**Kick-off: tracked astronaut robot to build and drive**

We sell brick sets through our own web shop and want a remote-controlled astronaut on tracks, built by children from eight up. Plan for 50,000 sets a year. Retail is €60, so the packed set should leave us at €16 or less, and new tooling must also earn its keep in later sets.

Finished, it stands under 210 mm tall with the visor closed and arms down. The track base stays within 135 × 125 mm over the running gear, with 10 mm clear underneath for rug edges. Mass is under 500 g.

It drives at 0.2 m/s or more on hard floors and thin carpet, turns on the spot, and doesn't tip when it starts or stops. It runs for 0.6 hours without attention to its power source. Each hand holds 10 g with the arm in any pose, and still does when the joints have aged. Picked up by the body, it stays in one piece.

Loose joints and dead batteries cause most of our returns. A customer must be able to replace a worn-out battery without scrapping anything. Whatever we ship ready assembled must survive a 1 m drop in its carton.

It must fit our brick system: studs 4.9 mm across and 1.7 high at 8 mm pitch, plates 3.2 and bricks 9.6 high, round holes 4.9, cross axles 4.7 over arms 1.8 thick, bars 3.18, gears of module 1. It obeys our existing 2.4 GHz handset and phone app. EN 71, EN 62115 and ASTM F963 apply.

We have a moulding hall, a toolroom, printing, and assembly and packing lines. Outside suppliers cover electronics, batteries, motors, turned and stamped metal, die casting, rubber, extrusion, textiles and packaging.

---

## What the robot has to withstand

At the 500 g limit the robot weighs 4.9 N. Turning on the spot is the hard case for the drive, because the tracks scrub sideways. With 80 mm of track on the floor, 80 mm between track centres and a friction of 0.5, each side needs 0.5 × 4.9 × 80 / (4 × 80) = 0.6 N.

The shoulder carries a level arm with 10 g in its hand. I allow 30 g for the arm: 0.10 N × 88 mm + 0.29 N × 40 mm = 20 mN m. The joint must still hold that after its plastic has relaxed.

## A heavy foot under a hollow astronaut

A tall figure on a short base wants its mass low. I put motors, gears, battery and electronics in one closed module between the tracks, 39.8 mm wide, or five studs. The alternative is a motor in each track. A cheap 130-size motor is 25 mm long without its shaft, and the track is 19.8 mm wide, so laid across it would stick out.

Above the module the torso is a hollow core, five studs by four. Its side-stud bricks carry the belly, belt and chest sideways. A moulded torso shell would need fewer pieces, but its tool would serve only this figure and leave little to build.

## Turning the motor's corner

The motors lie lengthwise, side by side, 30.3 mm wide together inside 36.8 mm. Laid across, a motor with its rear boss takes 27.3 mm and leaves 9.5 mm beside it. I want gear hubs over 12 mm long so that the wheels don't tilt on their shafts. So a crown wheel turns the drive through a right angle, and two spur stages follow: 32/9 × 35/9 × 33/10 = 45.6 to 1.

Bought metal gearmotors would save this work, but the price aim favours plain brushed motors and gears from our own moulds. The gears alternate nylon and acetal, so no two gears run like on like. With the current limited, a stalled motor gives 2.33 mN m. Before losses that puts 2.33 × 45.6 / 9.9 = 10.7 N on the last mesh, and about 10.7 / (3.7 × 0.6 × 0.3) = 16 MPa at the tooth root, against a yield of about 40 MPa for moist nylon, the weaker.

## From module to floor

At its rated 0.7 mN m and 75% efficiency, each motor gives 0.7 × 45.6 × 0.75 = 24 mN m at 202 rpm. A 24-tooth gear on that output drives a 40-tooth track wheel. The track pulls with 24 / 12 = 2.0 N a side against the 0.6 N needed, and runs at 0.25 m/s. With the 40-tooth wheel straight on the output, the pull would be only 1.2 N.

The output axle also runs through two beams outside the module. Without them the gear's load would hang 20 mm beyond the case.

For the track I weigh a rubber belt against snap links. A belt needs a tool for each length. One acetal link makes any length, so later sets can share its mould. Each side has 42 links of 6.2 mm pitch, whose pins lie in every second tooth gap. Pulled taut the chain is 262.5 mm long, and its way round the wheels and the guide under its top run is 261.8 mm, so it closes without a tensioner if the links average no more than 0.016 mm short. Bevelled teeth lead the links on.

## Power in a small bay

Three AAA cells are the obvious cheap supply. Each is 44.5 mm long, and the bay over the gears is about 39 mm long and 37 mm wide, so they don't fit. A 400 mAh lithium pouch cell of 32 × 25 × 6 mm does, with 0.9 mm left to swell. A floor shuts it off from the gears.

Taped to that floor, the cell would have to be levered out with only 0.9 mm of headroom, which could pierce its pouch and start a fire. So it lies unglued on a soft foam pad, 2 mm thick and pressed to about 1.4 mm, which sticks only to the floor. The screw posts and two ribs in the right shell keep the cell in its place.

The single board carries radio, charger and motor driver. A USB socket and the switch will face the rear; so far the model has only their windows. Each motor has a resettable fuse, and the controller stops a motor after 1 s above 0.6 A, so a jammed track can't cook it. Two leads go to each motor and three to the cell, all on keyed plugs. No wire crosses a joint.

## Joints that hold a pose

Click hinges would hold more load, but only at fixed angles. I use balls squeezed between two sprung jaws. The jaws are acetal, which takes repeated bending.

At the shoulder a 10.2 mm ball sits in 6.6 mm holes. With an estimated 26 N on each jaw and a friction of 0.2 it holds 2 × 0.2 × 26 / 0.76 × 3.3 = 45 mN m. I expect 55% of that after ageing: 25 mN m against 20.

Elbow and wrist use 5.9 mm balls, which hold about 21 mN m new and 11 aged. The elbow needs about 7.4. These balls are polycarbonate, because their necks are only 3.15 mm thick at the root and take the knocks. Fingers clip onto 3.18 mm bars, and the visor's own bar hangs in two clips. The visor is clear polycarbonate, 1.2 mm thick.

## Moulding for grip

At 50,000 sets, with many shapes repeated within the set, every piece of our own design except the board is injection moulded. The shells and nearly all bricks are ABS. Pins, track links and jaws, which slide or flex, are acetal.

A 4.9 mm stud enters a 4.88 mm socket, light enough for a child's fingers. The gripping 2.1 mm of each underside has no draft; most outer walls have 0.6°. Most bricks part at their underside, and side studs and cross-holes add slides. Cross holes grip an axle by 0.04 mm over a short land only, so that a thumb can push a gear on.

## Building it and opening it again

The factory lays board, gears, motors, foam pad and cell into the left shell, which locates them all. The plugs go in from the open side, and three screws close the right shell.

The child pins on the track frames, adds wheels and chains, and stacks the torso on the module's studs. The suit panels, shoulders, backpack, head and arms follow. Eight-year-olds have yet to try it.

To change the cell, lift the torso off its studs, pull the right track off its pins and undo the three screws. The cell then stands 14 mm out of the left shell, so that fingers can unplug it and draw it out.

## Check against the brief

**Size.** Met. Height is 188 mm of 210 with the visor closed. The running gear measures about 119 × 109 mm of 135 × 125 over treads and hubs, with 11.4 mm clear underneath against 10. Hands can reach ahead of the tracks in some poses.

**Mass.** To be weighed. I plan on 400 g, but a sum over the pieces comes nearer 445 g. Both are under 500 g.

**Driving.** Speed is met by calculation at 0.25 m/s, or 0.23 m/s behind the resistance of cell, fuses and driver, against 0.2, and turning has three times the force needed. Carpet, also on a low cell, and how the links feed onto the wheels, are to be tested. The slack top run will sag a little.

**Tipping.** To be tested. Reaching the unloaded 0.33 m/s in 0.3 s is 0.11 g. Even with all mass at the 188 mm top, that shifts the load 21 mm, and the track reaches 36 mm ahead of the torso's centre and 44 mm behind it. Module and backpack put the balance point behind that centre, so the rear margin is smaller than 44 mm; finding it takes a sum of the pieces' masses.

**Running time.** Two motors at 0.3 A and 0.03 A for the electronics give 400 mAh / 0.63 A = 0.63 h. That is thin over 0.6 h, and a cell that has lost 6% of its capacity misses it. So it is to be tested, and if it falls short, the module needs a larger cell or motors that draw less.

**10 g in each hand.** To be tested. By calculation the ball joints hold it, new and aged, but the aged shoulder has only a fifth in hand, with an arm mass that I only allowed for. That mass, the fingers' grip and the friction of the pins on which the arms swing must still be worked out before release.

**Lifting by the body.** To be tested. Ten studs join the module to what stands on it. At an estimated 1.25 N each they hold 12.5 N against 4.9 N if they share the pull evenly, but the module's weight hangs toward the rear, where only two of them sit, so I still owe a sum for those two. Lifted by the head, the head may come off. I accept that, since the brief asks for a lift by the body and the head presses back on.

**Battery.** To be tested. The cell unplugs and draws out by hand, without levering, and the pad stays for the next one. At an estimated 10 kPa on 15 × 22 mm the pad presses with 3.3 N. With a friction of 0.5 on both faces of the cell, that takes a pull of 2 × 0.5 × 3.3 = 3.3 N. Part of the build must come off first.

**Carton drop.** To be tested on the module, the only thing that ships assembled.

**Brick system.** Met in its sizes: studs 4.9 × 1.7 mm at 8 mm pitch, plates 3.2, bricks 9.6, holes 4.9, axles 4.7 × 1.8, bars 3.18, and module 1 for the gears outside the case. The grip depends on moulds that hold the stud fit to 0.01 mm each way, and thinner studs from other makers will sit loosely.

**Radio and standards.** Handset, app, EN 71, EN 62115 and ASTM F963 are to be tested.

**Cost.** Not costed. Shared brick shapes, one link mould, plain motors and moulded gears serve the aim, but neither the €16 nor the later use of each new tool is shown; both need a costing before tools are ordered.

design.py (build123d, millimetres) builds the pieces and their assembly, and ends with product, the parts list, where each made piece names the folder of its shop programs. Its other words: bodies: what moves as one, the first standing still; joins: how the copies of a body hold; joints: a tree, each at 0 in the pose drawn; stops: copies that meet at the end of a range; couples: gears, screws, belts and cables; rolls: how it runs on the floor; cables: drawn only; order: each copy with the way it comes from, and how far; show: about six seconds of the product at work; along: threaded on before the wire is fixed; yearly: how many are made in a year; spec: the ratings, loads, sizes and flows of such a product; drives: what moves each axis; tools: tool points with their payload. Part 1 of 3:

FILE: design.py
"""Tracked astronaut: a remote-controlled robot, built from moulded stud-and-tube bricks round a twin-motor power module.

x points to the robot's left, y to its back, z up. Every element is built with its studs up and its nose (low end, side stud, clip, handle) toward +x.
"""

import functools
import math
from collections import defaultdict, namedtuple
from contextlib import contextmanager

from build123d import *


# ---------------------------------------------------------------- sizes of the common stud-and-tube system
# Studs, pins, axles and clips grip by less than 0.1. They need the 0.02 that brick moulds hold; from an ordinary mould a share would be loose.
PITCH = 8
PLATE = 3.2
BRICK = 3 * PLATE
TALL = 5 * PLATE  # two pitches
PLAY = 0.1  # off each side of an element
HALF = PITCH / 2 - PLAY
WALL = 1.5
ROOF = 1.1
SKIN = 1  # under slopes
DRAFT = 0.6
LEAD_IN = 0.3
STUD_D = 4.9
STUD_H = 1.7
STUD_BORE = 3.09  # 3
SOCKET_D = 4.88  # grips a stud lightly enough for a child's fingers
SOCKET_WALL = HALF - SOCKET_D / 2
GRIP = PLATE - ROOF  # depth of an underside that grips, without draft
TUBE_D = 6.43  # 6
TUBE_BORE = 4.62  # 4
POST_D = 3.11  # grips between two studs, and in a hollow one
POST_TIP = (2.8, 0.6)  # its lead-in: across, and long
SIDE_STUD_Z = BRICK - PITCH / 2
FLANGE = PLATE / 2  # a bracket's
LIP = 1.8  # a slope's low end
CROWN_FLAT = 1.5  # straight top of a curved slope
BOW_R = 5.5
QUARTER_R = 7.4
QUARTER_NOTCH = 4.2
GRILLE_SLOT = 1.5

# ---------------------------------------------------------------- pins, cross axles and beams of the same system
HOLE_D = 4.9
COUNTERBORE_D = 6
COUNTERBORE_H = 0.9
SLEEVE_D = 7
BEAM_W = 7.9
BEAM_POCKET = [(-1.2, 2.85), (1.2, 2.85), (0, 1.4)]
THIN_BEAM_POCKET = [(-0.9, 2.9), (0.9, 2.9), (0.52, 0), (-0.52, 0)]
THIN_BEAM_WINDOW = (0.8, 5.4)  # through the floor of each pocket
PIN_D = 4.84  # slides in HOLE_D
PIN_GRIP_D = 4.96  # grips in HOLE_D: over the two flanks of a building pin, and all round at neck and shoulders
PIN_BORE = 3
PIN_LIP_D = 5.25  # across the slit; along it the lips are no wider than the pin
PIN_LIP = (0.85, 0.55, 0.5)  # from the tip: the foot of the ramp that lets it go, and both ends of its crest
PIN_SLIT = (5.8, 1.1)
NECK_PIN = 7.7  # ends clear of the stud under it
COLLAR_D = 5.8
COLLAR_H = 0.8
AXLE_D = 4.7  # turns in HOLE_D
AXLE_ARM = 1.8
CROSS_D = 4.76  # slides on AXLE_D
CROSS_GRIP_D, CROSS_LAND = 4.66, 2  # it grips only on a short land, so that a thumb pushes it on
HUB_SLIT = 1.1  # lets the hubs of gears and thin beams spring
CROSS_ARM = 1.82
AXLE_L = 31  # four pitches with its head
BUSH_D = 7.2
BUSH_WAIST_D = 6.5
JOINER_D = 7.7

# ---------------------------------------------------------------- bars, clips and balls
BAR_D = 3.18
CLIP_BORE = 3.09  # 4 N on the bar, which holds 4 mN m; the visor asks 1.3 of its two clips
CLIP_D = 5.4
CLIP_W = 3.2
CLIP_MOUTH = 2.75
CHEEK_D = 4.6  # where a handle is held
BEAD_D, BEAD_L = 3.8, 0.6  # on the free ends of the knuckle bar
CUFF_FLAP = (6, 4.6, 2)  # length, half of its tip, and rise
FINGER_PITCH = 6.2
FINGER_D = 6.2
FINGER_W = 5
FINGER_NECK = 4.5
FINGER_L = 12.5
FINGER_VENT = (6.8, 1.2)  # the small hole through its flats: from the clip, and across
# A socket is a spring clip of two acetal jaws, drawn as moulded. The ball keeps each bent by spring, and bends it by catch more on its way in.
# It sits deep in the jaws' holes, whose rims wedge it. Torques are at a friction of 0.2, new, and sink to about 55% with age.
# Small: 14 N at 23 MPa (46 going in) holds 21 mN m; the forearm asks 7.4 with 10 g in the hand.
# Large: 26 N at 22 MPa (39 going in) holds 45 mN m; the arm asks 20.
BallJoint = namedtuple("BallJoint", "d hole spring catch jaw jaw_d reach throat channel")
SMALL_JOINT = BallJoint(5.9, 4.6, 0.1, 0.1, 3.2, 6.4, 4, 4, 2.9)
LARGE_JOINT = BallJoint(10.2, 6.6, 0.2, 0.15, 2.6, 8.8, 9.6, 7.2, 8.4)
JAW_WEB = 1.6  # each jaw is a channel, open outward
BALL_FLATS = 8.4  # of a shoulder ball
BALL_CAP = (4.6, 5.7, 0.4)  # the ring round the axle's head in its outer flat: inside, outside, depth
BALL_REACH = 5
BALL_NECK_D = (3.15, 2.4)  # at the plate, and at the ball's centre
COLLAR_RISE, COLLAR_RUN, COLLAR_STUB = 8, 7, 4.8  # the three legs of a collar arm
COLLAR_KNEE = 65

# ---------------------------------------------------------------- wheels and tracks
PRESSURE_ANGLE = 20
Gear = namedtuple("Gear", "module teeth shift addendum thinning")
GEAR_24, GEAR_40 = Gear(1, 24, 0, 0.85, 0.2), Gear(1, 40, 0, 0.85, 0.2)
TOOTH_W = 3
TOOTH_BEVEL = (1.2, 0.5)  # leads the links on: from the tip, and off each side
WEB = 1.3
GEAR_RIB = 1
LINKS = 42
LINK_PITCH = 6.2
LINK_PIN_D = 1.6  # fills a tooth gap 0.1 under the pitch circle
LINK_BORE = 1.7
# Pulled, each link takes every second tooth gap. The chain is then 262.5 long, and its way round the seated pins 261.8.
LINK_RUN = LINK_PITCH + (LINK_BORE - LINK_PIN_D) / 2
LINK_MOUTH = 1.32
LINK_CLIP_D = 3.7
LINK_EYE_D = 2.8
LINK_CLIP_Y = (1.7, 2.95)
LINK_CHEEK_Y = (3.1, 3.9)
TREAD_L, TREAD_W = 4.6, 19.8
TREAD_Z = (2.4, 3.4)
TREAD_RIB = 0.85
TREAD_HOLE_D, TREAD_HOLE_PITCH = 2.8, 3.9
GUIDE_R = (JOINER_D + LINK_EYE_D + PLAY) / 2  # of the pins' path over the guide
LARGE_DISH = (31.8, 6.4)
SMALL_DISH = (23.8, 3.2)
DISH_WALL = 1.3

# ---------------------------------------------------------------- visor, shoulder pads and backpack panels
VISOR_R = 24
VISOR_WALL = 1.2
VISOR_TILT = 20
VISOR_BAR = (21.8, -5.2)  # from the dome's centre: up its rim, and along its axis
VISOR_BAR_L = 14.6
VISOR_LUG = 1.5
PAD_TILT = 25
PAD_STUD = (3.6, 15.6)  # on the shoulder brick: outward and up
PANEL_SAG = 0.7
PANEL_END = 12
PANEL_PINS = 6 * PITCH  # from its upper pins to its lower ones
BLOCK_RIM = 1.2  # at both ends of the cross block's rear sleeve
BLOCK_SLOT = (1.2, 4.8)  # between them
FRINGE_CUT = 7  # off two corners of the fringe

# ---------------------------------------------------------------- the power module, in y and z of the robot
AXLE_Z = TREAD_Z[1] + GEAR_40.teeth / 2
BASE_Z = AXLE_Z - SIDE_STUD_Z - 2 * PLATE
BELLY_Z = BASE_Z + 14 * PLATE
MODULE_L = 67
MODULE_TAIL = (42, 45.4)  # behind the studs the top steps down below the tracks
MODULE_HALF = 2.5 * PITCH - PLAY
MODULE_STEP = (27, 30, BASE_Z + PLATE)  # the floor rises behind the output gears
MODULE_WALL = 1.3
MODULE_INSIDE = MODULE_HALF - WALL
RIB = 1.2
TALL_RIB = 1.4  # at the root of a rib that reaches far from the side wall
FORK_RIB = 1.6  # and of one that crosses the seam
OUTPUT = (1.5 * PITCH, AXLE_Z)
MODULE_PINS = [(OUTPUT[0] + way * PITCH, AXLE_Z) for way in (-1, 1)]
PINION = Gear(0.5, 9, 0.3, 0.85, 0.07)  # on the motor, and on the crown wheel
CROWN_TEETH = 32
MIDDLE_WHEEL = Gear(0.5, 35, -0.3, 0.95, 0.07)
MIDDLE_PINION = Gear(0.6, 10, 0.3, 0.85, 0.07)
OUTPUT_WHEEL = Gear(0.6, 33, -0.3, 0.95, 0.07)
MIDDLE_BEARING, CROWN_BEARING = 90, -14  # where each shaft lies from the one before, in degrees
MESH_CLOSER = 0.08  # the shafts stand so much closer, because the load pushes the gears apart in their bores
SHAFT_D, SHAFT_L = 1.5, 32
SHAFT_BORE = 1.65
SHAFT_SEAT = 1.54
GEAR_HUB_D = 4
GEAR_HUB_X = (0.15, 12.5)
END_FLOAT = 0.2
CROWN_FLOAT = 0.05  # the mesh pushes the crown wheel against its boss
OUTPUT_PIN = (3, 20)  # both output gears turn on it
OUTPUT_X = (1.5, 5.2)
MIDDLE_X = (1, 6, 8.6)  # pinion, wheel
CROWN_RIM = (7.8, 8.8)
CROWN_DEPTH = 1.88  # from the pinion's axis to the crown's tips; float, cradle and tilt open it to 2.06, where the contact ratio is still 1.15
CROWN_BACKLASH = 0.16
CROWN_BACK_X = 11.6  # clear of the pins' tips
JOURNAL_D = 6.9
JOURNAL_PLAY = 0.2
JOURNAL_BOSS_D = 9.7
PINION_L = 5.5
MOTOR_D, MOTOR_FLATS, MOTOR_L, MOTOR_CAP = 20.1, 15.1, 25, 5  # frame 130
MOTOR_BOSS_D, MOTOR_BOSS_H = 6.1, 1.6
MOTOR_HEEL_D, MOTOR_HEEL_H = 10, 2.3  # the rear boss
MOTOR_SHAFT_D, MOTOR_SHAFT_L = 2, 9
MOTOR_TAB, MOTOR_TAB_AT = 3, 7.8
MOTOR_X = MOTOR_FLATS / 2 + 0.05
MOTOR_SETBACK = 13.5  # from the crown wheel's axis
MOTOR_CRADLES = (7, 17)  # from the motor's front
FORK_REACH = 11.5  # beyond the seam
FORK_HALF = 8  # of the front fork's width
SCREW_D, SCREW_L, SCREW_HEAD_D, SCREW_HEAD_H = 2.2, 9.5, 4.2, 1.8
SCREW_PILOT, SCREW_CLEAR, SCREW_SEAT = 1.8, 2.4, 3.6
SCREW_WELL_D, SCREW_BOSS_D = 4.9, 6.9
SPIGOT_D, SPIGOT_H, SPIGOT_PLAY = 4.4, 2, 0.15  # on the left screw posts, to locate the right half
SCREWS = [(4, 52.3), (MODULE_TAIL[0] - 4, 52.3), (24, 15.4)]
CELL = (32, 25, 6)  # 602530
CELL_PAD = (15, 22, 1.2)  # drawn pressed; 2 thick when free
CELL_STOPS = (10, 15)  # where two ribs of the right shell keep the cell's end, clear of its leads
CELL_FLOOR = 47.3  # 0.65 over the middle wheels; the cell can swell by 0.9 before its pad is pressed to 0.5
CELL_AT = (2.1, 20.6, CELL_FLOOR + CELL_PAD[2])
BOARD = (36.4, 37, 1)
BOARD_AT = (0, MODULE_L - PLAY - MODULE_WALL - 0.3 - BOARD[1] / 2, 16.7)
BOARD_CORNER = 1
BOARD_LEDGE = 1.6
SOCKET = (5.9, 7.6, 5.5)  # PH, side entry; it and its plug are wider by the span of their ways
PLUG = (3.8, 6.85, 4.5)
PLUG_IN, PLUG_Z = 4.8, 2.9
LEAD_D, LEAD_PITCH, LEAD_BEND = 1, 2, 3.2
LEAD_LANES = (-15.8, -16.8, -17.8)  # between the right motor and the side wall
SOCKET_X = -8  # the mouths face the open side of the left shell
SOCKETS = {"cell": (-12.5, 3), "right motor": (-2.2, 2), "left motor": (7.1, 2)}  # y on the board, and ways
USB_X, SWITCH_X, LAMP_X, CHARGE_LAMP_X = 4.5, -5.4, 11.4, 14.8
# in the rear wall: x, height over the board, width, height; those of socket and switch are open to the seam
WINDOWS = [(USB_X, 1.3, 2 * USB_X, 4), (SWITCH_X, 1.9, -2 * SWITCH_X, 4.4), (LAMP_X, 0.8, 1.8, 1.8), (CHARGE_LAMP_X, 0.8, 1.8, 1.8)]

FOOT = (Align.CENTER, Align.CENTER, Align.MIN)
HEAD = (Align.CENTER, Align.CENTER, Align.MAX)
FAR = 100
TAPER = math.tan(math.radians(DRAFT))


def polar(radius, degrees, centre=(0, 0)):
    return centre[0] + radius * math.cos(math.radians(degrees)), centre[1] + radius * math.sin(math.radians(degrees))


def centres(a, b):
    return a.module * (a.teeth + b.teeth) / 2


MIDDLE = polar(centres(OUTPUT_WHEEL, MIDDLE_PINION) - MESH_CLOSER, MIDDLE_BEARING, OUTPUT)
CROWN = polar(centres(MIDDLE_WHEEL, PINION) - MESH_CLOSER, CROWN_BEARING, MIDDLE)
CROWN_FACE_X = MOTOR_X + PINION.module * (PINION.teeth / 2 + PINION.shift + 1.25)
MOTOR_Y = CROWN[0] + MOTOR_SETBACK


# ================================================================ features that the elements share
def cells(nx, ny):
    return [((i - (nx - 1) / 2) * PITCH, (j - (ny - 1) / 2) * PITCH) for i in range(nx) for j in range(ny)]


def turned(*points):
    """A solid of revolution about z, from (radius, z) points."""
    with BuildPart() as solid:
        with BuildSketch(Plane.XZ):
            Polygon(*points, align=None)
        revolve(axis=Axis.Z)
    return solid.part


def cone(d, z0, z1):
    """A round of diameter d at z0, which narrows by the draft toward z1."""
    return turned((0, z0), (d / 2, z0), (d / 2 - abs(z1 - z0) * TAPER, z1), (0, z1))


def countersink(d, z):
    """The lead-in of a bore that rises from z."""
    return turned((0, z), (d / 2 + LEAD_IN, z), (d / 2 - LEAD_IN, z + 4 * LEAD_IN), (0, z + 4 * LEAD_IN))


def drafted(nx, ny, height):
    with BuildPart() as solid:
        with BuildSketch():
            Rectangle(nx * PITCH - 2 * PLAY, ny * PITCH - 2 * PLAY)
        extrude(amount=height, taper=DRAFT)
    return solid.part


@functools.cache
def stud(hollow=False, root=0.3):
    r = STUD_D / 2
    rim = [(0, -root), (r, -root), (r, STUD_H - LEAD_IN), (r - LEAD_IN / 2, STUD_H)]
    return turned(*rim, (STUD_BORE / 2, STUD_H), (STUD_BORE / 2, -PLAY), (0, -PLAY)) if hollow else turned(*rim, (0, STUD_H))


def studs(spots, z, hollow=False):
    return [Pos(x, y, z) * stud(hollow) for x, y in spots]


def side_studs(spots, x, hollow=True):
    return [Pos(x, y, z) * Rot(0, 90, 0) * stud(hollow, 0.6) for y, z in spots]


@functools.cache
def underside(nx, ny, depth):
    """The room under an element: its walls grip the studs, with tubes between four studs and posts between two."""
    flare = (depth - GRIP) * TAPER
    land = lambda r: [(r, 0), (r, GRIP), (r + flare, depth)] if flare > 0 else [(r, 0), (r, depth)]
    with BuildPart() as room:
        with BuildSketch():
            Rectangle(nx * PITCH - 2 * (PLAY + SOCKET_WALL), ny * PITCH - 2 * (PLAY + SOCKET_WALL))
        extrude(amount=min(depth, GRIP))
        if flare > 0:
            extrude(room.faces().sort_by(Axis.Z)[-1], depth - GRIP, taper=DRAFT)
        if nx * ny > 1:
            tube = turned(*land(TUBE_D / 2), (TUBE_BORE / 2 - depth * TAPER, depth), (TUBE_BORE / 2, 0))
            post = turned((POST_TIP[0] / 2, 0), (POST_D / 2, POST_TIP[1]), *land(POST_D / 2)[1:], (0, depth), (0, 0))
            with GridLocations(PITCH, PITCH, max(nx - 1, 1), max(ny - 1, 1)):
                add(tube if min(nx, ny) > 1 else post, mode=Mode.SUBTRACT)
    return room.part


@functools.cache
def pin_hole(length=2 * HALF, counterbore=COUNTERBORE_D):
    """About z, centred, with a counterbore at each end for a pin's collar and lip."""
    floor, mouth = length / 2 - COUNTERBORE_H, length / 2 + PLAY
    side = [(HOLE_D / 2, floor), (counterbore / 2 - 0.04, floor), (counterbore / 2, mouth), (0, mouth)]
    return turned(*side, *[(r, -z) for r, z in reversed(side)])


def cross(d, arm, z0, z1):
    with BuildPart() as solid:
        with BuildSketch(Plane.XY.offset(z0)):
            Rectangle(d + 1, arm)
            Rectangle(arm, d + 1)
            Circle(d / 2, mode=Mode.INTERSECT)
        extrude(amount=z1 - z0)
    return solid.part


def cross_hole(z0, z1, land=0, blind=0):
    """With the middle of its gripping land at z = land. blind: -1 or 1 if the land runs on to a floor at z0 or z1."""
    r, grip = CROSS_D / 2, CROSS_GRIP_D / 2
    side = lambda way, end: [(grip, end)] if way == blind else [(grip, land + way * CROSS_LAND / 2), (r, land + way * (CROSS_LAND / 2 + LEAD_IN)), (r, end)]
    return cross(CROSS_D + 1, CROSS_ARM, z0, z1) & turned((0, z0), *reversed(side(-1, z0)), *side(1, z1), (0, z1))


def cross_axle(z0, z1):
    """With a lead-in at z1."""
    r = AXLE_D / 2 + PLAY
    return cross(AXLE_D, AXLE_ARM, z0, z1) & turned((0, z0), (r, z0), (r, z1 - 2 * LEAD_IN), (r - 2 * LEAD_IN, z1), (0, z1))


def across(points, width, y=0):
    """A prism along y, from (x, z) points."""
    with BuildPart() as prism:
        with BuildSketch(Plane.XZ.offset(-y)):
            Polygon(*points, align=None)
        extrude(amount=width / 2, both=True)
    return prism.part


def under_arc(x, height, radius, skin=0):
    """All below a top that is flat as far as x and then curves down."""
    top, low = height - skin, height - radius
    with BuildPart() as prism:
        with BuildSketch(Plane.XZ):
            with BuildLine():
                RadiusArc((x, top), (x + radius - skin, low), radius - skin)
                Polyline((x + radius - skin, low), (x + radius - skin, -FAR), (-FAR, -FAR), (-FAR, top), (x, top))
            make_face()
        extrude(amount=FAR, both=True)
    return prism.part


def under_ramp(x, height, run, lip, skin=0):
    """All below a top that is flat as far as x and then falls to lip over run."""
    fall = (height - lip) / run
    knee = x - skin * math.tan(math.atan(fall) / 2)
    return across([(-FAR, height - skin), (knee, height - skin), (knee + FAR, height - skin - FAR * fall), (-FAR, height - skin - FAR * fall)], FAR)


def slope_arc(nx, height, skin=0):
    run, drop = nx * PITCH - 2 * PLAY - CROWN_FLAT, height - LIP
    return under_arc(PLAY + CROWN_FLAT - nx * PITCH / 2, height, (run**2 + drop**2) / (2 * drop), skin)


@functools.cache
def clip():
    """About y, with its mouth toward +x and a neck toward -x."""
    mouth, r = CLIP_MOUTH / 2, CLIP_D / 2
    with BuildPart() as jaws:
        with BuildSketch(Plane.XZ):
            Circle(r)
            Rectangle(FINGER_NECK + LEAD_IN, BAR_D - PLAY, align=(Align.MAX, Align.CENTER))
            Circle(CLIP_BORE / 2, mode=Mode.SUBTRACT)
            Polygon((0, -mouth), (mouth, -mouth), (r, -mouth - 0.6), (r, mouth + 0.6), (mouth, mouth), (0, mouth), align=None, mode=Mode.SUBTRACT)
        extrude(amount=CLIP_W / 2, both=True)
        split(bisect_by=Plane.YZ.offset(0.7 * r), keep=Keep.BOTTOM)
    return jaws.part


def bar(length):
    """About y, centred."""
    r, end = BAR_D / 2, length / 2
    return Rot(90, 0, 0) * turned((0, -end), (r - LEAD_IN, -end), (r, LEAD_IN - end), (r, end - LEAD_IN), (r - LEAD_IN, end), (0, end))


def lug(reach, root, d, width, y=0):
    """An arm along x from -reach, root high, that ends in a round about y."""
    with BuildPart() as arm:
        with BuildSketch(Plane.XZ.offset(-y)):
            Circle(d / 2)
            Rectangle(reach, root, align=(Align.MAX, Align.CENTER))
        extrude(amount=width / 2, both=True)
    return arm.part


def jaw_face(joint):
    """From the ball's centre to each jaw, as moulded."""
    return math.sqrt(joint.d**2 - joint.hole**2) / 2 - joint.spring


def jaws(joint, root):
    """A fork that squeezes a ball at the origin between the rims of two holes. Its tips flare to let the ball in."""
    face = jaw_face(joint)
    seat = face + joint.spring
    knee = math.sqrt((seat + joint.catch) ** 2 - seat**2)
    tip = face + (joint.d / 2 - seat - joint.catch) / (joint.hole / 2 - knee) * (joint.jaw_d - knee)
    with BuildPart() as fork:
        add(lug(joint.reach + WALL / 2, root, joint.jaw_d, 2 * (face + joint.jaw)))
        add(lug(joint.reach - 2 * PLAY, joint.jaw_d, joint.jaw_d, 2 * (face + joint.jaw)))
        with BuildSketch():
            with BuildLine():
                bend = face - joint.throat
                Polyline((bend, -face), (knee, -face), (joint.jaw_d, -tip), (joint.jaw_d, tip), (knee, face), (bend, face))
                ThreePointArc((bend, face), (-joint.throat, 0), (bend, -face))
            make_face()
        extrude(amount=joint.jaw_d, both=True, taper=-DRAFT, mode=Mode.SUBTRACT)
        Cylinder(joint.hole / 2, FAR, rotation=(90, 0, 0), mode=Mode.SUBTRACT)
        with GridLocations(0, 2 * (face + joint.jaw), 1, 2):
            Box(joint.channel, 2 * (joint.jaw - JAW_WEB), joint.hole - PLAY, align=(Align.MAX, Align.CENTER, Align.CENTER), mode=Mode.SUBTRACT)
    return fork.part


def half_tooth(gear, radius):
    """Half the angle that an involute tooth takes at that radius, in radians."""
    angle, pitch = math.radians(PRESSURE_ANGLE), gear.module * gear.teeth / 2
    involute = lambda r: math.tan(lean := math.acos(min(pitch * math.cos(angle) / r, 1))) - lean
    thick = gear.module * (math.pi / 2 + 2 * gear.shift * math.tan(angle)) - gear.thinning
    return thick / (2 * pitch) + involute(pitch) - involute(radius)


def gear_outline(gear):
    """Involute teeth, one of them on +x."""
    angle = math.radians(PRESSURE_ANGLE)
    pitch = gear.module * gear.teeth / 2
    base, tip, root = pitch * math.cos(angle), pitch + gear.module * (gear.addendum + gear.shift), pitch - gear.module * (1.25 - gear.shift)
    half = lambda r: math.degrees(half_tooth(gear, r))
    foot, step = max(base, root), 360 / gear.teeth
    with BuildSketch() as outline:
        with BuildLine():
            for k in range(gear.teeth):
                for way in (-1, 1):
                    flank = [polar(r, k * step + way * half(r)) for r in (root, foot, (foot + tip) / 2, tip)]
                    ThreePointArc(*flank[1:])
                    if foot > root:
                        Line(*flank[:2])
                Line(polar(tip, k * step - half(tip)), polar(tip, k * step + half(tip)))
                Line(polar(root, k * step + half(root)), polar(root, (k + 1) * step - half(root)))
        make_face()
    return outline.sketch


def teeth(gear, z0, z1):
    with BuildPart() as wheel:
        extrude(Pos(0, 0, z0) * gear_outline(gear), z1 - z0, dir=(0, 0, 1))
    return wheel.part


# ================================================================ families of elements
@functools.cache
def block(nx, ny, height, top=None):
    """A plate, brick or tile; top: where it has studs, if not everywhere."""
    with BuildPart() as element:
        add(drafted(nx, ny, height))
        add(underside(nx, ny, height - ROOF), mode=Mode.SUBTRACT)
        if top != ():
            add(studs(top or cells(nx, ny), height))
    return element.part


def side_spots(ny, height):
    return [(y, z) for _, y in cells(1, ny) for z in (height - PITCH / 2, height - 1.5 * PITCH) if z > 0]


def side_stud_brick(ny, height):
    with BuildPart() as brick:
        add(block(1, ny, height))
        if ny > 1 and height > BRICK:  # a web ties the long post to both walls
            with BuildSketch():
                Rectangle(PITCH - WALL - 0.3, 2)
            extrude(amount=height - ROOF / 2, taper=-DRAFT)
        add(side_studs(side_spots(ny, height), PITCH / 2))
    return brick.part


def hole_sleeve(length):
    """Hangs from a brick's roof round a pin hole along x."""
    r, rise = SLEEVE_D / 2, PITCH / 2 - ROOF / 2
    with BuildPart() as sleeve:
        with BuildSketch(Plane.YZ):
            Circle(r)
            Polygon((-r, 0), (r, 0), (r + rise * TAPER, rise), (-r - rise * TAPER, rise), align=None)
        extrude(amount=length / 2, both=True)
    return sleeve.part


def holed_brick(ny, top=None):
    spots = [(0, y, SIDE_STUD_Z) for _, y in cells(1, max(ny - 1, 1))]
    with BuildPart() as brick:
        add(block(1, ny, BRICK, top))
        with Locations(*spots):
            add(hole_sleeve(PITCH - WALL))
            add(pin_hole(), rotation=(0, 90, 0), mode=Mode.SUBTRACT)
    return brick.part


def slope(nx, ny, height, below, top=()):
    """A block with a sloping top; below(skin) gives all that lies so far under that top."""
    with BuildPart() as element:
        add(drafted(nx, ny, height) & below(0))
        add(underside(nx, ny, height) & below(SKIN), mode=Mode.SUBTRACT)
        if top:
            add(studs(top, height))
    return element.part


def curved_slope(ny):
    """Two pitches long; its high half stands one plate up."""
    arc = functools.partial(slope_arc, 2, 2 * PLATE)
    with BuildPart() as element:
        add(drafted(2, ny, BRICK) & arc(0))
        add(across([(-FAR, -1), (PLAY + PLATE * TAPER, -1), (PLAY, PLATE), (-FAR, PLATE)], FAR), mode=Mode.SUBTRACT)
        add(Pos(PITCH / 2, 0, 0) * underside(1, ny, 2 * PLATE) & arc(SKIN), mode=Mode.SUBTRACT)
        add(Pos(-PITCH / 2, 0, PLATE) * underside(1, ny, GRIP + 1) & arc(SKIN), mode=Mode.SUBTRACT)
    return element.part


def curved_wedge(hand):
    """A curved slope whose low half is cut away on one side."""
    arc, end = functools.partial(slope_arc, 2, 2 * PLATE), PITCH - PLAY
    plan = [(-end, -HALF), (end, -HALF), (end, WALL - HALF), (-1, HALF), (-end, HALF)]
    with BuildPart() as wedge:
        with BuildSketch():
            Polygon(*[(x, hand * y) for x, y in plan][::hand], align=None)
        extrude(amount=BRICK, taper=DRAFT)
        add(arc(0), mode=Mode.INTERSECT)
        add(across([(-FAR, -1), (PLAY + PLATE * TAPER, -1), (PLAY, PLATE), (-FAR, PLATE)], FAR), mode=Mode.SUBTRACT)
        add(Pos(-PITCH / 2, 0, PLATE) * underside(1, 1, GRIP + 1) & arc(SKIN), mode=Mode.SUBTRACT)
        add(Pos(2.5, -1.4 * hand, 0) * cone(2.6, 0, 3.5), mode=Mode.SUBTRACT)
    return wedge.part


def flange_spots(ny, rows, way):
    return [(y, (PLATE if way < 0 else 0) + way * (k + 0.5) * PITCH) for _, y in cells(1, ny) for k in range(rows)]


def bracket(ny, rows, way):
    """A plate with a studded flange that hangs down (way -1) or stands up (way 1)."""
    thick, width, free = FLANGE - PLAY, ny * PITCH - 2 * PLAY, rows * PITCH - PLATE - PLAY
    with BuildPart() as element:
        add(block(1, ny, PLATE))
        with BuildSketch():
            with Locations((HALF - PLAY, 0)):
                Rectangle(thick + 2 * PLAY, width, align=(Align.MIN, Align.CENTER))
        extrude(amount=PLATE)
        with BuildSketch(Plane.XY.offset(PLATE if way > 0 else 0)):
            with Locations((PITCH / 2 + thick / 2, 0)):
                Rectangle(thick, width)
        extrude(amount=way * free, taper=DRAFT)
        add(side_studs(flange_spots(ny, rows, way), PITCH / 2 + FLANGE, hollow=False))
    return element.part


def round_block(top):
    with BuildPart() as element:
        add(cone(2 * HALF, 0, PLATE))
        Cylinder(SOCKET_D / 2, GRIP, align=FOOT, mode=Mode.SUBTRACT)
        if top:
            add(studs([(0, 0)], PLATE))
    return element.part


def beam(spots, thick=2 * HALF, crosses=(), pocket=BEAM_POCKET, depth=2.5):
    """Lies in the xy plane, through holes at spots (in pitches), with pockets between them."""
    points = [Vector(i * PITCH, j * PITCH) for i, j in spots]
    corners = [p for k, p in enumerate(points) if k in (0, len(points) - 1) or p - points[k - 1] != points[k + 1] - p]
    with BuildPart() as element:
        for a, b in zip(corners, corners[1:]):
            with BuildSketch():
                SlotCenterPoint((a + b) / 2, b, BEAM_W)
            extrude(amount=thick / 2, both=True, taper=DRAFT)
        add([Pos(p) * (cross_hole(-thick, thick) if k in crosses else pin_hole(thick)) for k, p in enumerate(points)], mode=Mode.SUBTRACT)
        with BuildSketch(Plane.XY.offset(thick / 2 - depth)):
            Polygon(*pocket[::-1], align=None)
        recess = extrude(amount=depth, taper=-2 * DRAFT, mode=Mode.PRIVATE)
        for a, b in zip(points, points[1:]):
            between = Location(Plane((a + b) / 2, b - a, (0, 0, 1)))
            add([between * Rot(flip, 0, turn) * recess for flip in (0, 180) for turn in (0, 180)], mode=Mode.SUBTRACT)
    return element.part


def thin_beam(holes):
    """A cross hole at each end, slit into the next window."""
    with BuildPart() as element:
        add(beam(row(holes), HALF, (0, holes - 1), THIN_BEAM_POCKET, COUNTERBORE_H))
        with Locations(((holes - 1) * PITCH / 2, 0)):
            with GridLocations(PITCH, 0, holes - 1, 1):
                Box(*THIN_BEAM_WINDOW, PITCH, mode=Mode.SUBTRACT)
            with GridLocations((holes - 1.5) * PITCH, 0, 2, 1):
                Box(PITCH / 2, HUB_SLIT, PITCH, mode=Mode.SUBTRACT)
    return element.part


def pin_end(length, d=PIN_D):
    """From a collar at z = 0 to a slit tip at z = length. Each leg has a crescent lip with a ramp on both sides: about 20 N in, 25 N out."""
    r, tip, bore = PIN_D / 2, length - PLAY, PIN_BORE / 2
    catch, (ramp, *crest) = PIN_LIP_D / 2 - r, PIN_LIP
    lip = turned((0, tip - ramp), (r - catch, tip - ramp), *[(r - 0.02, tip - z) for z in crest], (r - catch - PLAY, tip), (0, tip))
    with BuildPart() as end:
        with BuildSketch():
            if d < PIN_GRIP_D:
                SlotOverall(PIN_GRIP_D, d, rotation=90)
            else:
                Circle(d / 2)
        extrude(amount=tip - crest[1])
        with GridLocations(0, 2 * (catch + 0.02), 1, 2):
            add(lip)
        add(cone(2 * bore, tip, 0), mode=Mode.SUBTRACT)
        with BuildSketch(Plane.YZ):
            with Locations((0, tip)):
                SlotOverall(2 * PIN_SLIT[0], PIN_SLIT[1], rotation=90)
        extrude(amount=PITCH, both=True, mode=Mode.SUBTRACT)
    return end.part


def collar():
    return turned((PIN_BORE / 2, -COLLAR_H), (COLLAR_D / 2, -COLLAR_H), (COLLAR_D / 2, COLLAR_H), (PIN_BORE / 2, COLLAR_H))


def friction_pin(pitches):
    """Along z: one pitch below its collar, the rest above."""
    with BuildPart() as pin:
        add(collar())
        add(pin_end((pitches - 1) * PITCH))
        add(pin_end(PITCH), rotation=(180, 0, 0))
    return pin.part


def bush(length):
    r, waist, end = BUSH_D / 2, BUSH_WAIST_D / 2, length / 2 - PLAY
    with BuildPart() as element:
        add(turned((0, -end), (r, -end), (r, 1 - end), (waist, 1.5 - end), (waist, end - 1.5), (r, end - 1), (r, end), (0, end)))
        add(cross_hole(-length, length), mode=Mode.SUBTRACT)
    return element.part


def brick_gear(gear):
    """Bevelled teeth on a rim, a web, a slit hub, and a pin hole at each place of the grid that lies inside the rim."""
    rim, tip, side = gear.teeth / 2 - 2.5, gear.teeth / 2 + gear.addendum + PLAY, TOOTH_W / 2
    spots = [(x, y) for x, y in cells(4, 4) if math.hypot(x, y) + SLEEVE_D / 2 < rim]
    bevel = [(0, side), (tip - TOOTH_BEVEL[0], side), (tip, side - TOOTH_BEVEL[1])]
    with BuildPart() as wheel:
        add(teeth(gear, -TOOTH_W, TOOTH_W) & turned(*bevel, *[(r, -z) for r, z in reversed(bevel)]))
        for way in (1, -1):
            add(cone(2 * rim, way * TOOTH_W, way * WEB / 2), mode=Mode.SUBTRACT)
            add(cone(BUSH_D, 0, way * HALF))
            with Locations(*spots):
                add(cone(SLEEVE_D - 0.2, 0, way * HALF))
        if len(spots) > 4:  # a rib on each diagonal
            with PolarLocations(PITCH, 4, start_angle=45):
                Box(rim - PITCH + LEAD_IN, GEAR_RIB, TOOTH_W, align=(Align.MIN, Align.CENTER, Align.CENTER))
        with Locations(*spots):
            Cylinder(HOLE_D / 2, PITCH, mode=Mode.SUBTRACT)
        add(cross_hole(-PITCH, PITCH), mode=Mode.SUBTRACT)
        with BuildSketch():
            SlotOverall(2 * min(rim - LEAD_IN, PITCH + 1), HUB_SLIT)
        extrude(amount=PITCH, both=True, taper=-DRAFT, mode=Mode.SUBTRACT)
    return wheel.part


def dish(d, height, socket):
    """A shallow dome round a hub with a cross hole, socket deep."""
    r, flat = d / 2, BUSH_D / 2
    with BuildPart() as element:
        with BuildSketch(Plane.XZ):
            with BuildLine():
                for inset, low in ((0, WALL), (DISH_WALL, WALL / 3)):
                    TangentArc((flat, height - inset), (r - inset, low), tangent=(1, -0.08))
                Polyline((r, WALL), (r, 0), (r - DISH_WALL, 0), (r - DISH_WALL, WALL / 3))
                Polyline((flat, height), (0, height), (0, 0), (flat - height * TAPER, 0), (flat, height - DISH_WALL))
            make_face()
        revolve(axis=Axis.Z)
        add(studs([(0, 0)], height) if socket < height else cone(COLLAR_D + 1, height - PLAY, height + 0.6))
        add(cross_hole(-1, socket, min(socket - 2 * LEAD_IN, height + 0.6) - CROSS_LAND / 2, blind=1), mode=Mode.SUBTRACT)
    return element.part


def module_side(inset):
    """The module's outline, seen from its left."""
    front, step, back, top, tail = PLAY, MODULE_TAIL[0] - PLAY, MODULE_L - PLAY, BELLY_Z, MODULE_TAIL[1]
    with BuildSketch() as side:
        Polygon((front, BASE_Z), (MODULE_STEP[0], BASE_Z), MODULE_STEP[1:], (back, MODULE_STEP[2]), (back, tail), (step, tail), (step, top), (front, top), align=None)
        if inset:
            offset(amount=-inset, kind=Kind.INTERSECTION)
    return side.sketch


def module_stud_spots():
    return [((i + 0.5) * PITCH, k * PITCH) for i in range(MODULE_TAIL[0] // PITCH) for k in (1, 2)]


def motor_can(grow, z0, z1):
    with BuildPart() as can:
        with BuildSketch(Plane.XY.offset(z0)):
            Circle(MOTOR_D / 2 + grow)
            Rectangle(FAR, MOTOR_FLATS + 2 * grow, mode=Mode.INTERSECT)
        extrude(amount=z1 - z0)
    return can.part


def module_rib(x0, x1, y0, y1, z):
    """Stands on a shell's side wall and ends at z."""
    with BuildPart() as rib:
        with BuildSketch(Plane.XY.offset(MODULE_INSIDE + PLAY)):
            Polygon((x0, y0), (x1, y0), (x1, y1), (x0, y1), align=None)
        extrude(amount=z - MODULE_INSIDE - PLAY, taper=DRAFT)
    return rib.part


def flare(x0, x1, y, width, z):
    """The lead-in of a slot that is so wide about y, and whose mouth lies at z."""
    half = [(width / 2 + LEAD_IN, z), (width / 2 - PLAY, z + 1)]
    with BuildPart() as mouth:
        with BuildSketch(Plane.YZ.offset(x0)):
            Polygon(*[(y + w, h) for w, h in half], *[(y - w, h) for w, h in reversed(half)], align=None)
        extrude(amount=x1 - x0)
    return mouth.part


def motor_fork(x0, x1, boss, prong):
    """Two prongs that cross the seam and guide a boss of each motor."""
    slot = boss / 2 - 0.05
    with BuildPart() as fork:
        for way in (-1, 1):
            add(module_rib(x0, x1, *sorted(CROWN[1] + way * y for y in (slot, slot + prong)), -FORK_REACH))
        add(flare(x0, x1, CROWN[1], boss + 0.5, -FORK_REACH), mode=Mode.SUBTRACT)
    return fork.part


@functools.cache
def module_shell(way):
    """One half of the case, open at z = 0; x and y are the robot's y and z. way: 1 left, -1 right, where the screws go in."""
    motor_z, board_top, ceiling = CROWN[1], BOARD_AT[2] + BOARD[2], MODULE_TAIL[1] - MODULE_WALL / 2
    cradle, hub_end, rear = motor_z - MOTOR_D / 2 + 0.5, GEAR_HUB_X[1] + END_FLOAT, MODULE_L - MODULE_WALL / 2
    seat_end, lip_room, cap = SHAFT_L / 2 + 0.3, MODULE_HALF - 2 * HALF + COUNTERBORE_H, MOTOR_Y + MOTOR_L + PLAY
    with BuildPart() as shell:
        extrude(module_side(0), MODULE_HALF, taper=DRAFT)
        with Locations((MODULE_TAIL[0] / 2, BELLY_Z, 0)):  # the top is flat for the bricks
            Box(MODULE_TAIL[0] - 1, 1, MODULE_HALF, align=(Align.CENTER, Align.MAX, Align.MIN))
        extrude(module_side(MODULE_WALL), MODULE_INSIDE, taper=DRAFT, mode=Mode.SUBTRACT)
        add([Pos(x, BELLY_Z, z) * Rot(-90, 0, 0) * stud() for x, z in module_stud_spots()])
        # motor: two cradles; the left half has a fork at each end for both motors, the right half a wall between its leads and the gears
        for x in MOTOR_CRADLES:
            add(module_rib(MOTOR_Y + x, MOTOR_Y + x + TALL_RIB, cradle, ceiling, MOTOR_X))
        add(Location(Plane((MOTOR_Y, motor_z, MOTOR_X), (0, 1, 0), (1, 0, 0))) * motor_can(0.03, 1, MOTOR_L - MOTOR_CAP), mode=Mode.SUBTRACT)
        add(module_rib(MOTOR_Y - FORK_RIB, MOTOR_Y, motor_z - FORK_HALF, motor_z + FORK_HALF, FORK_REACH + LEAD_IN))
        if way > 0:
            add(motor_fork(MOTOR_Y - FORK_RIB, MOTOR_Y, MOTOR_BOSS_D, FORK_HALF - MOTOR_BOSS_D / 2 + 0.05))
            add(motor_fork(cap, rear - MODULE_WALL / 2, MOTOR_HEEL_D, FORK_RIB))
            for side in (-1, 1):  # as far as the seam the rear prongs are one with the wall
                add(module_rib(cap, rear, *sorted(motor_z + side * (MOTOR_HEEL_D / 2 - 0.05 + y) for y in (0, FORK_RIB)), 0))
        # board: a groove along the side wall, closed at the front
        front = BOARD_AT[1] - BOARD[1] / 2
        for low in (BOARD_AT[2] - RIB - PLAY, board_top + PLAY):
            add(module_rib(front - RIB, rear, low, low + RIB, MODULE_INSIDE - BOARD_LEDGE))
        add(flare(front - RIB, rear - MODULE_WALL, BOARD_AT[2] + BOARD[2] / 2, BOARD[2] + 2 * PLAY, MODULE_INSIDE - BOARD_LEDGE), mode=Mode.SUBTRACT)
        add(module_rib(front - RIB - PLAY, front - PLAY, BOARD_AT[2] - RIB, board_top + RIB, MODULE_INSIDE - BOARD_LEDGE - 0.2))
        # cell: a floor from wall to wall shuts it off from the gears
        add(module_rib(MODULE_WALL / 2, CELL_AT[1] + CELL[1] / 2 + LEAD_IN, CELL_FLOOR - TALL_RIB, CELL_FLOOR, 0))
        if way < 0:  # the cell isn't glued: two ribs keep its end
            for y in CELL_STOPS:
                add(module_rib(y, y + RIB, CELL_FLOOR - TALL_RIB / 2, BELLY_Z - MODULE_WALL / 2, CELL[0] / 2 - CELL_AT[0] + LEAD_IN))
        # bosses for the gears' shafts, the beams' pins and the output
        with Locations(MIDDLE, CROWN):
            add(cone(GEAR_HUB_D + 0.2, MODULE_INSIDE, hub_end))
            add(turned((0, hub_end), (SHAFT_SEAT / 2 + LEAD_IN, hub_end), (SHAFT_SEAT / 2, hub_end + 0.8), (SHAFT_SEAT / 2, seat_end), (0, seat_end)), mode=Mode.SUBTRACT)
        with Locations(*MODULE_PINS):
            add(cone(BUSH_D + 0.2, MODULE_INSIDE, lip_room))
            add(cone(COLLAR_D, 0, lip_room), mode=Mode.SUBTRACT)
            add(cone(COUNTERBORE_D, MODULE_HALF, MODULE_HALF - COUNTERBORE_H), mode=Mode.SUBTRACT)
            Cylinder(HOLE_D / 2, FAR, mode=Mode.SUBTRACT)
        with Locations(OUTPUT):
            add(cone(JOURNAL_BOSS_D, MODULE_INSIDE, OUTPUT_X[1] + END_FLOAT))
            add(cone(JOURNAL_D + JOURNAL_PLAY, OUTPUT_X[1], MODULE_HALF), mode=Mode.SUBTRACT)
            add(countersink(JOURNAL_D + JOURNAL_PLAY, OUTPUT_X[1] + END_FLOAT), mode=Mode.SUBTRACT)
        with Locations(MIDDLE):  # room for the middle wheel beside the output's boss
            add(cone(MIDDLE_WHEEL.module * (MIDDLE_WHEEL.teeth + 3), 0, MIDDLE_X[2] + 3 * END_FLOAT), mode=Mode.SUBTRACT)
        # screw posts: a spigot and a pilot hole in the left half; a seat for it, and a well for the head, in the right one
        with Locations(*SCREWS):
            add(cone(SCREW_BOSS_D, MODULE_INSIDE, 0))
            if way < 0:
                add(cone(SCREW_WELL_D, MODULE_HALF, SCREW_SEAT), mode=Mode.SUBTRACT)
                add(cone(SPIGOT_D + SPIGOT_PLAY, 0, SPIGOT_H + PLAY), mode=Mode.SUBTRACT)
                Cylinder(SCREW_CLEAR / 2, SCREW_SEAT, align=FOOT, mode=Mode.SUBTRACT)
            else:
                add(turned((0, 0), (SPIGOT_D / 2, 0), (SPIGOT_D / 2 - 0.02, 2 * LEAD_IN - SPIGOT_H), (SPIGOT_D / 2 - LEAD_IN, -SPIGOT_H), (0, -SPIGOT_H)))
                add(cone(SCREW_PILOT, -SPIGOT_H, MODULE_INSIDE - 2), mode=Mode.SUBTRACT)
        for x, rise, width, height in WINDOWS:
            if x * way > 0:
                with Locations((rear, board_top + rise, abs(x))):
                    Box(MODULE_WALL + 1, height, width, mode=Mode.SUBTRACT)
    return shell.part


# ================================================================ the pieces
END_STUDS = ((0, -1.5 * PITCH), (0, 1.5 * PITCH))
BENT_BEAM_2X4 = [(0, 1), (0, 0), (1, 0), (2, 0), (3, 0)]
BENT_BEAM_3X5 = [(0, j) for j in (4, 3, 2, 1)] + [(i, 0) for i in range(3)]
PANEL_HOLES = [(i * PITCH, j * PANEL_PINS / 2) for i in (-1, 1) for j in (-1, 1)]


def row(holes):
    return [(i, 0) for i in range(holes)]


def make_plate_1x1():
    return block(1, 1, PLATE)


def make_plate_1x2():
    return block(1, 2, PLATE)


def make_plate_1x3():
    return block(1, 3, PLATE)


def make_plate_1x4():
    return block(1, 4, PLATE)


def make_plate_1x5():
    return block(1, 5, PLATE)


def make_plate_1x6():
    return block(1, 6, PLATE)


def make_plate_2x2():
    return block(2, 2, PLATE)


def make_plate_2x3():
    return block(2, 3, PLATE)


def make_plate_2x4():
    return block(2, 4, PLATE)


def make_plate_4x4():
    return block(4, 4, PLATE)


def make_brick_1x1():
    return block(1, 1, BRICK)


def make_brick_1x2():
    return block(1, 2, BRICK)


def make_brick_1x3():
    return block(1, 3, BRICK)


def make_brick_1x4():
    return block(1, 4, BRICK)


def make_brick_1x5():
    return block(1, 5, BRICK)


def make_brick_2x3():
    return block(2, 3, BRICK)


def make_brick_2x4():
    return block(2, 4, BRICK)


def make_tile_1x1():
    return block(1, 1, PLATE, ())


def make_tile_1x2():
    return block(1, 2, PLATE, ())


def make_tile_1x3():
    return block(1, 3, PLATE, ())


def make_tile_1x4():
    return block(1, 4, PLATE, ())


def make_tile_2x2():
    return block(2, 2, PLATE, ())


def make_tile_2x3():
    return block(2, 3, PLATE, ())


def make_end_stud_tile_1x4():
    return block(1, 4, PLATE, END_STUDS)


def make_round_plate():
    return round_block(True)


def make_round_tile():
    return round_block(False)


def make_side_stud_brick_1x1():
    return side_stud_brick(1, BRICK)


def make_side_stud_brick_1x2():
    return side_stud_brick(2, BRICK)


def make_tall_side_stud_brick_1x1():
    return side_stud_brick(1, TALL)


def make_tall_side_stud_brick_1x2():
    return side_stud_brick(2, TALL)


def make_holed_brick_1x1():
    return holed_brick(1)


def make_smooth_holed_brick_1x1():
    return holed_brick(1, ())


def make_holed_brick_1x2():
    return holed_brick(2)


def make_holed_brick_1x4():
    return holed_brick(4)


def make_curved_slope_2x1():
    return curved_slope(1)


def make_curved_slope_2x2():
    return curved_slope(2)


def make_curved_slope_3x2():
    return slope(3, 2, BRICK, functools.partial(slope_arc, 3, BRICK))


def make_left_curved_wedge():
    return curved_wedge(1)


def make_right_curved_wedge():
    return curved_wedge(-1)


def make_bow_1x1():
    return slope(1, 1, 2 * PLATE, functools.partial(under_arc, HALF - BOW_R + PLAY, 2 * PLATE, BOW_R))


def make_slope_1x1():
    return slope(1, 1, 2 * PLATE, functools.partial(under_ramp, SKIN - HALF, 2 * PLATE, 2 * HALF - SKIN, LIP + 0.3))


def make_steep_slope_2x1():
    return slope(2, 1, BRICK, functools.partial(under_ramp, 0, BRICK, PITCH, LIP + 0.3), ((-PITCH / 2, 0),))


def make_low_slope_2x1():
    return slope(2, 1, PITCH, functools.partial(under_ramp, SKIN - PITCH, PITCH, 2 * PITCH - SKIN, LIP + 0.5))


def make_bracket_1x2():
    return bracket(2, 1, -1)


def make_deep_bracket_1x2():
    return bracket(2, 2, -1)


def make_up_bracket_1x1():
    return bracket(1, 1, 1)


def make_up_bracket_1x2():
    return bracket(2, 1, 1)


def make_beam_3():
    return beam(row(3))


def make_beam_11():
    return beam(row(11))


def make_bent_beam_2x4():
    return beam(BENT_BEAM_2X4)


def make_bent_beam_3x5():
    return beam(BENT_BEAM_3X5)


def make_thin_beam_4():
    return thin_beam(4)


def make_thin_beam_5():
    return thin_beam(5)


def make_pin():
    return friction_pin(2)


def make_long_pin():
    return friction_pin(3)


def make_half_pin():
    """One pitch long, with its collar at z = 0."""
    with BuildPart() as pin:
        add(collar())
        split(bisect_by=Plane.XY, keep=Keep.TOP)
        add(pin_end(PITCH))
    return pin.part


def make_bush():
    return bush(PITCH)


def make_half_bush():
    return bush(PITCH / 2)


def make_gear_24():
    return brick_gear(GEAR_24)


def make_gear_40():
    return brick_gear(GEAR_40)


def make_large_dish():
    return dish(*LARGE_DISH, LARGE_DISH[1] - SKIN)


def make_small_dish():
    return dish(*SMALL_DISH, FAR)


def make_left_shell():
    return module_shell(1)


def make_right_shell():
    return mirror(module_shell(-1), about=Plane.YZ).fix()


def make_grille_1x2():
    with BuildPart() as grille:
        add(drafted(1, 2, PLATE))
        add(underside(1, 2, GRIP), mode=Mode.SUBTRACT)
        with Locations((0, 0, GRIP)):
            with GridLocations(2 * GRILLE_SLOT, 0, 2, 1):
                Box(GRILLE_SLOT, FAR, PLATE, align=FOOT, mode=Mode.SUBTRACT)
    return grille.part


def make_quarter_tile():
    """Its round corner lies toward +x, +y."""
    with BuildPart() as tile:
        with BuildSketch() as plan:
            Rectangle(2 * HALF, 2 * HALF)
            fillet(plan.vertices().sort_by(Axis((0, 0, 0), (1, 1, 0)))[-1], QUARTER_R)
        extrude(amount=PLATE)
        with BuildSketch():
            Circle(SOCKET_D / 2)
            Rectangle(PITCH, QUARTER_NOTCH, rotation=45, align=(Align.MIN, Align.CENTER))
        extrude(amount=GRIP, mode=Mode.SUBTRACT)
    return tile.part


FRINGE_SPOTS = [(x, y) for x, y in cells(2, 4) if x < 0 or abs(y) < PITCH]


def make_wedge_plate_2x4():
    """Both corners toward +x are cut off."""
    half = [(-PITCH + PLAY, 2 * PITCH - PLAY), (PITCH - PLAY - FRINGE_CUT, 2 * PITCH - PLAY), (PITCH - PLAY, 2 * PITCH - PLAY - FRINGE_CUT)]
    with BuildPart() as plate:
        with BuildSketch() as plan:
            Polygon(*[(x, -y) for x, y in half], *reversed(half), align=None)
        extrude(amount=PLATE, taper=DRAFT)
        with BuildSketch():
            add(plan.sketch)
            offset(amount=-SOCKET_WALL, kind=Kind.INTERSECTION)
        add(extrude(amount=GRIP, mode=Mode.PRIVATE) & underside(2, 4, GRIP), mode=Mode.SUBTRACT)
        add(studs(FRINGE_SPOTS, PLATE))
    return plate.part


def make_rounded_plate_1x2():
    with BuildPart() as plate:
        with BuildSketch():
            SlotCenterToCenter(PITCH, 2 * HALF, rotation=90)
        extrude(amount=PLATE, taper=DRAFT)
        with Locations(*cells(1, 2)):
            Cylinder(SOCKET_D / 2, GRIP, align=FOOT, mode=Mode.SUBTRACT)
        add(studs(cells(1, 2), PLATE, hollow=True))
    return plate.part


def make_double_plate_2x3():
    """Studs on both faces turn the build round."""
    with BuildPart() as plate:
        add(drafted(2, 3, PLATE))
        add(studs(cells(2, 3), PLATE, hollow=True))
        add([Pos(x, y) * Rot(180, 0, 0) * stud(True) for x, y in cells(2, 3)])
    return plate.part


def make_domed_plate_2x2():
    r = PITCH - PLAY
    with BuildPart() as plate:
        with BuildSketch(Plane.XZ):
            with BuildLine():
                TangentArc((0, 0.2), (r, PLATE - SKIN), tangent=(1, 0))
                Polyline((r, PLATE - SKIN), (r, PLATE), (0, PLATE), (0, 0.2))
            make_face()
        revolve(axis=Axis.Z)
        add([s & Cylinder(r, FAR, mode=Mode.PRIVATE) for s in studs(cells(2, 2), PLATE)])
    return plate.part


def make_double_curved_slope_4x1():
    arc = lambda skin: (Pos(PITCH, 0) * slope_arc(2, 2 * PLATE, skin)) & (Rot(0, 0, 180) * Pos(PITCH, 0) * slope_arc(2, 2 * PLATE, skin))
    notch = PITCH + PLAY
    with BuildPart() as element:
        add(drafted(4, 1, BRICK) & arc(0))
        add(across([(-notch - PLATE * TAPER, -1), (notch + PLATE * TAPER, -1), (notch, PLATE), (-notch, PLATE)], FAR), mode=Mode.SUBTRACT)
        add([Pos(way * 1.5 * PITCH, 0) * underside(1, 1, 2 * PLATE) & arc(SKIN) for way in (-1, 1)], mode=Mode.SUBTRACT)
        add(Pos(0, 0, PLATE) * underside(2, 1, GRIP + 1) & arc(SKIN), mode=Mode.SUBTRACT)
    return element.part

def cuff_flap(x, skin=0):
    return x, 2 * PLATE + CUFF_FLAP[2] * x / CUFF_FLAP[0] - skin


CUFF_UNDERSIDE = [(PLATE - PLAY, 0), cuff_flap(PLATE, WALL), cuff_flap(CUFF_FLAP[0], WALL)]


def make_cuff_plate():
    """A plate with a flared, tapering flap. Its studs stand 3.2 behind its sockets."""
    end, (nose, tip, _) = PITCH - PLAY, CUFF_FLAP
    side = across([(-end, 0), *CUFF_UNDERSIDE, cuff_flap(nose - LEAD_IN), cuff_flap(2 * PLAY), (PLAY, PLATE), (-end, PLATE)], FAR)
    with BuildPart() as plate:
        add(drafted(2, 2, PLATE))
        with BuildSketch():
            Polygon((PLAY, -end + PLAY), (nose + LEAD_IN, -tip), (nose + LEAD_IN, tip), (PLAY, end - PLAY), align=None)
        extrude(amount=BRICK, taper=DRAFT)
        add(side, mode=Mode.INTERSECT)
        add(Pos(PLATE - PITCH / 2, 0) * underside(1, 2, GRIP), mode=Mode.SUBTRACT)
        with Locations((WALL - end, 0)):
            Box(PLATE - WALL, 2 * (end - WALL), GRIP, align=(Align.MIN, Align.CENTER, Align.MIN), mode=Mode.SUBTRACT)
        add(studs(cells(2, 2)[:2], PLATE))
    return plate.part


def hand_ridge(skin):
    """All under the back of a hand: a ridge with two bevels, which falls toward the knuckles."""
    end = PITCH - PLAY
    with BuildPart() as ridge:
        for x, high in ((-PITCH, 2 * PLATE - 0.3), (PITCH, PLATE + 1.2)):
            with BuildSketch(Plane.YZ.offset(x)):
                half = [(end + PLAY, -1), (end + PLAY, LIP + 0.3 - 1.3 * skin), (PITCH / 2 - skin / 3, high - skin)]
                Polygon(*half, *[(-y, z) for y, z in reversed(half)], align=None)
        loft(ruled=True)
    return ridge.part


def make_hand_back():
    spots = cells(2, 2)[:2]
    with BuildPart() as back:
        add(drafted(2, 2, BRICK) & hand_ridge(0))
        with Locations(*spots):
            add(cone(BUSH_D, 1, 2 * PLATE))
        add(underside(2, 2, 2 * PLATE) & hand_ridge(SKIN), mode=Mode.SUBTRACT)
        with Locations(*spots):
            add(cone(POST_D, 1, 2 * PLATE - ROOF), mode=Mode.SUBTRACT)
        add(studs(spots, 2 * PLATE))
    return back.part


def make_clip_plate():
    with BuildPart() as plate:
        add(block(1, 1, PLATE))
        add(Pos(PITCH, 0, PLATE / 2) * clip())
    return plate.part


def make_handle_plate_1x2():
    """Three clips fit on its bar: between its two arms, and on each free end."""
    with BuildPart() as plate:
        add(block(1, 2, PLATE))
        with Locations((PITCH, 0, PLATE / 2)):
            add(bar(2 * PITCH + BEAD_L))
            for way in (-1, 1):
                with Locations((0, way * (PITCH + BEAD_L / 2))):
                    Cylinder(BEAD_D / 2, BEAD_L, rotation=(90, 0, 0))
                add(lug(FINGER_NECK, PLATE, CHEEK_D, FINGER_PITCH - CLIP_W - 4 * PLAY, way * FINGER_PITCH / 2))
    return plate.part


def make_round_handle_plate():
    arm = HALF - CLIP_W / 2 - 2 * PLAY
    with BuildPart() as plate:
        with BuildSketch():
            Circle(HALF)
            Rectangle(HALF, 2 * HALF, align=(Align.MIN, Align.CENTER))
        extrude(amount=PLATE)
        Cylinder(SOCKET_D / 2, GRIP, align=FOOT, mode=Mode.SUBTRACT)
        add(studs([(0, 0)], PLATE))
        add(Pos(PITCH, 0, CHEEK_D / 2) * bar(2 * HALF - 1))
        for way in (-1, 1):
            with BuildSketch(Plane.XZ.offset(way * HALF)):
                Rectangle(PITCH, PLATE, align=(Align.MIN, Align.MIN))
                Rectangle(HALF, PLATE, align=(Align.MIN, Align.MIN), mode=Mode.SUBTRACT)
                with Locations((PITCH, CHEEK_D / 2)):
                    Circle(CHEEK_D / 2)
            extrude(amount=-way * arm)
    return plate.part


def make_lamp_plate():
    """A round plate with a hollow bar."""
    with BuildPart() as plate:
        add(round_block(True))
        add(Pos(0, 0, PLATE / 2) * Rot(0, 90, 0) * turned((0, 3), (BAR_D / 2, 3), (BAR_D / 2, 1.5 * PITCH), (0.65, 1.5 * PITCH), (0.65, 1.5 * PITCH - 2), (0, 1.5 * PITCH - 2)))
    return plate.part


def make_ball_plate():
    centre = PITCH / 2 + BALL_REACH
    with BuildPart() as plate:
        add(block(1, 2, PLATE))
        with Locations((centre, 0, PLATE / 2)):
            Sphere(SMALL_JOINT.d / 2, rotation=(0, 0, 90))
            Cone(BALL_NECK_D[1] / 2, BALL_NECK_D[0] / 2, BALL_REACH + 2 * PLAY, rotation=(0, -90, 0), align=FOOT)
            for way in (-1, 1):
                add(cone(1.7, way * SMALL_JOINT.d / 2, way * WEB / 2), mode=Mode.SUBTRACT)
    return plate.part


def make_socket_plate():
    with BuildPart() as plate:
        add(block(1, 2, PLATE))
        add(Pos(PITCH / 2 + SMALL_JOINT.reach, 0, PLATE / 2) * jaws(SMALL_JOINT, PLATE))
    return plate.part


def make_socket_brick():
    with BuildPart() as brick:
        add(block(2, 3, BRICK))
        add(Pos(PITCH + LARGE_JOINT.reach, 0, BRICK / 2) * jaws(LARGE_JOINT, LARGE_JOINT.jaw_d))
    return brick.part


def make_shoulder_ball():
    """Its outer flat is shut, and shows the head of the axle."""  # the head is one with the ball
    flat, (inner, outer, depth) = BALL_FLATS / 2, BALL_CAP
    with BuildPart() as ball:
        Sphere(LARGE_JOINT.d / 2, rotation=(0, 0, 45))
        Box(FAR, FAR, BALL_FLATS, mode=Mode.INTERSECT)
        add(turned((inner / 2, flat), (inner / 2 + PLAY, flat - depth), (outer / 2 - PLAY, flat - depth), (outer / 2, flat)), mode=Mode.SUBTRACT)
        add(cross_hole(-PITCH, flat - WALL, flat - WALL - 2 * LEAD_IN - CROSS_LAND / 2, blind=1), mode=Mode.SUBTRACT)
    return ball.part


def pad_seat():
    return Plane((PAD_STUD[0], 0, PAD_STUD[1]), z_dir=(math.sin(math.radians(PAD_TILT)), 0, math.cos(math.radians(PAD_TILT))), x_dir=(0, 1, 0))
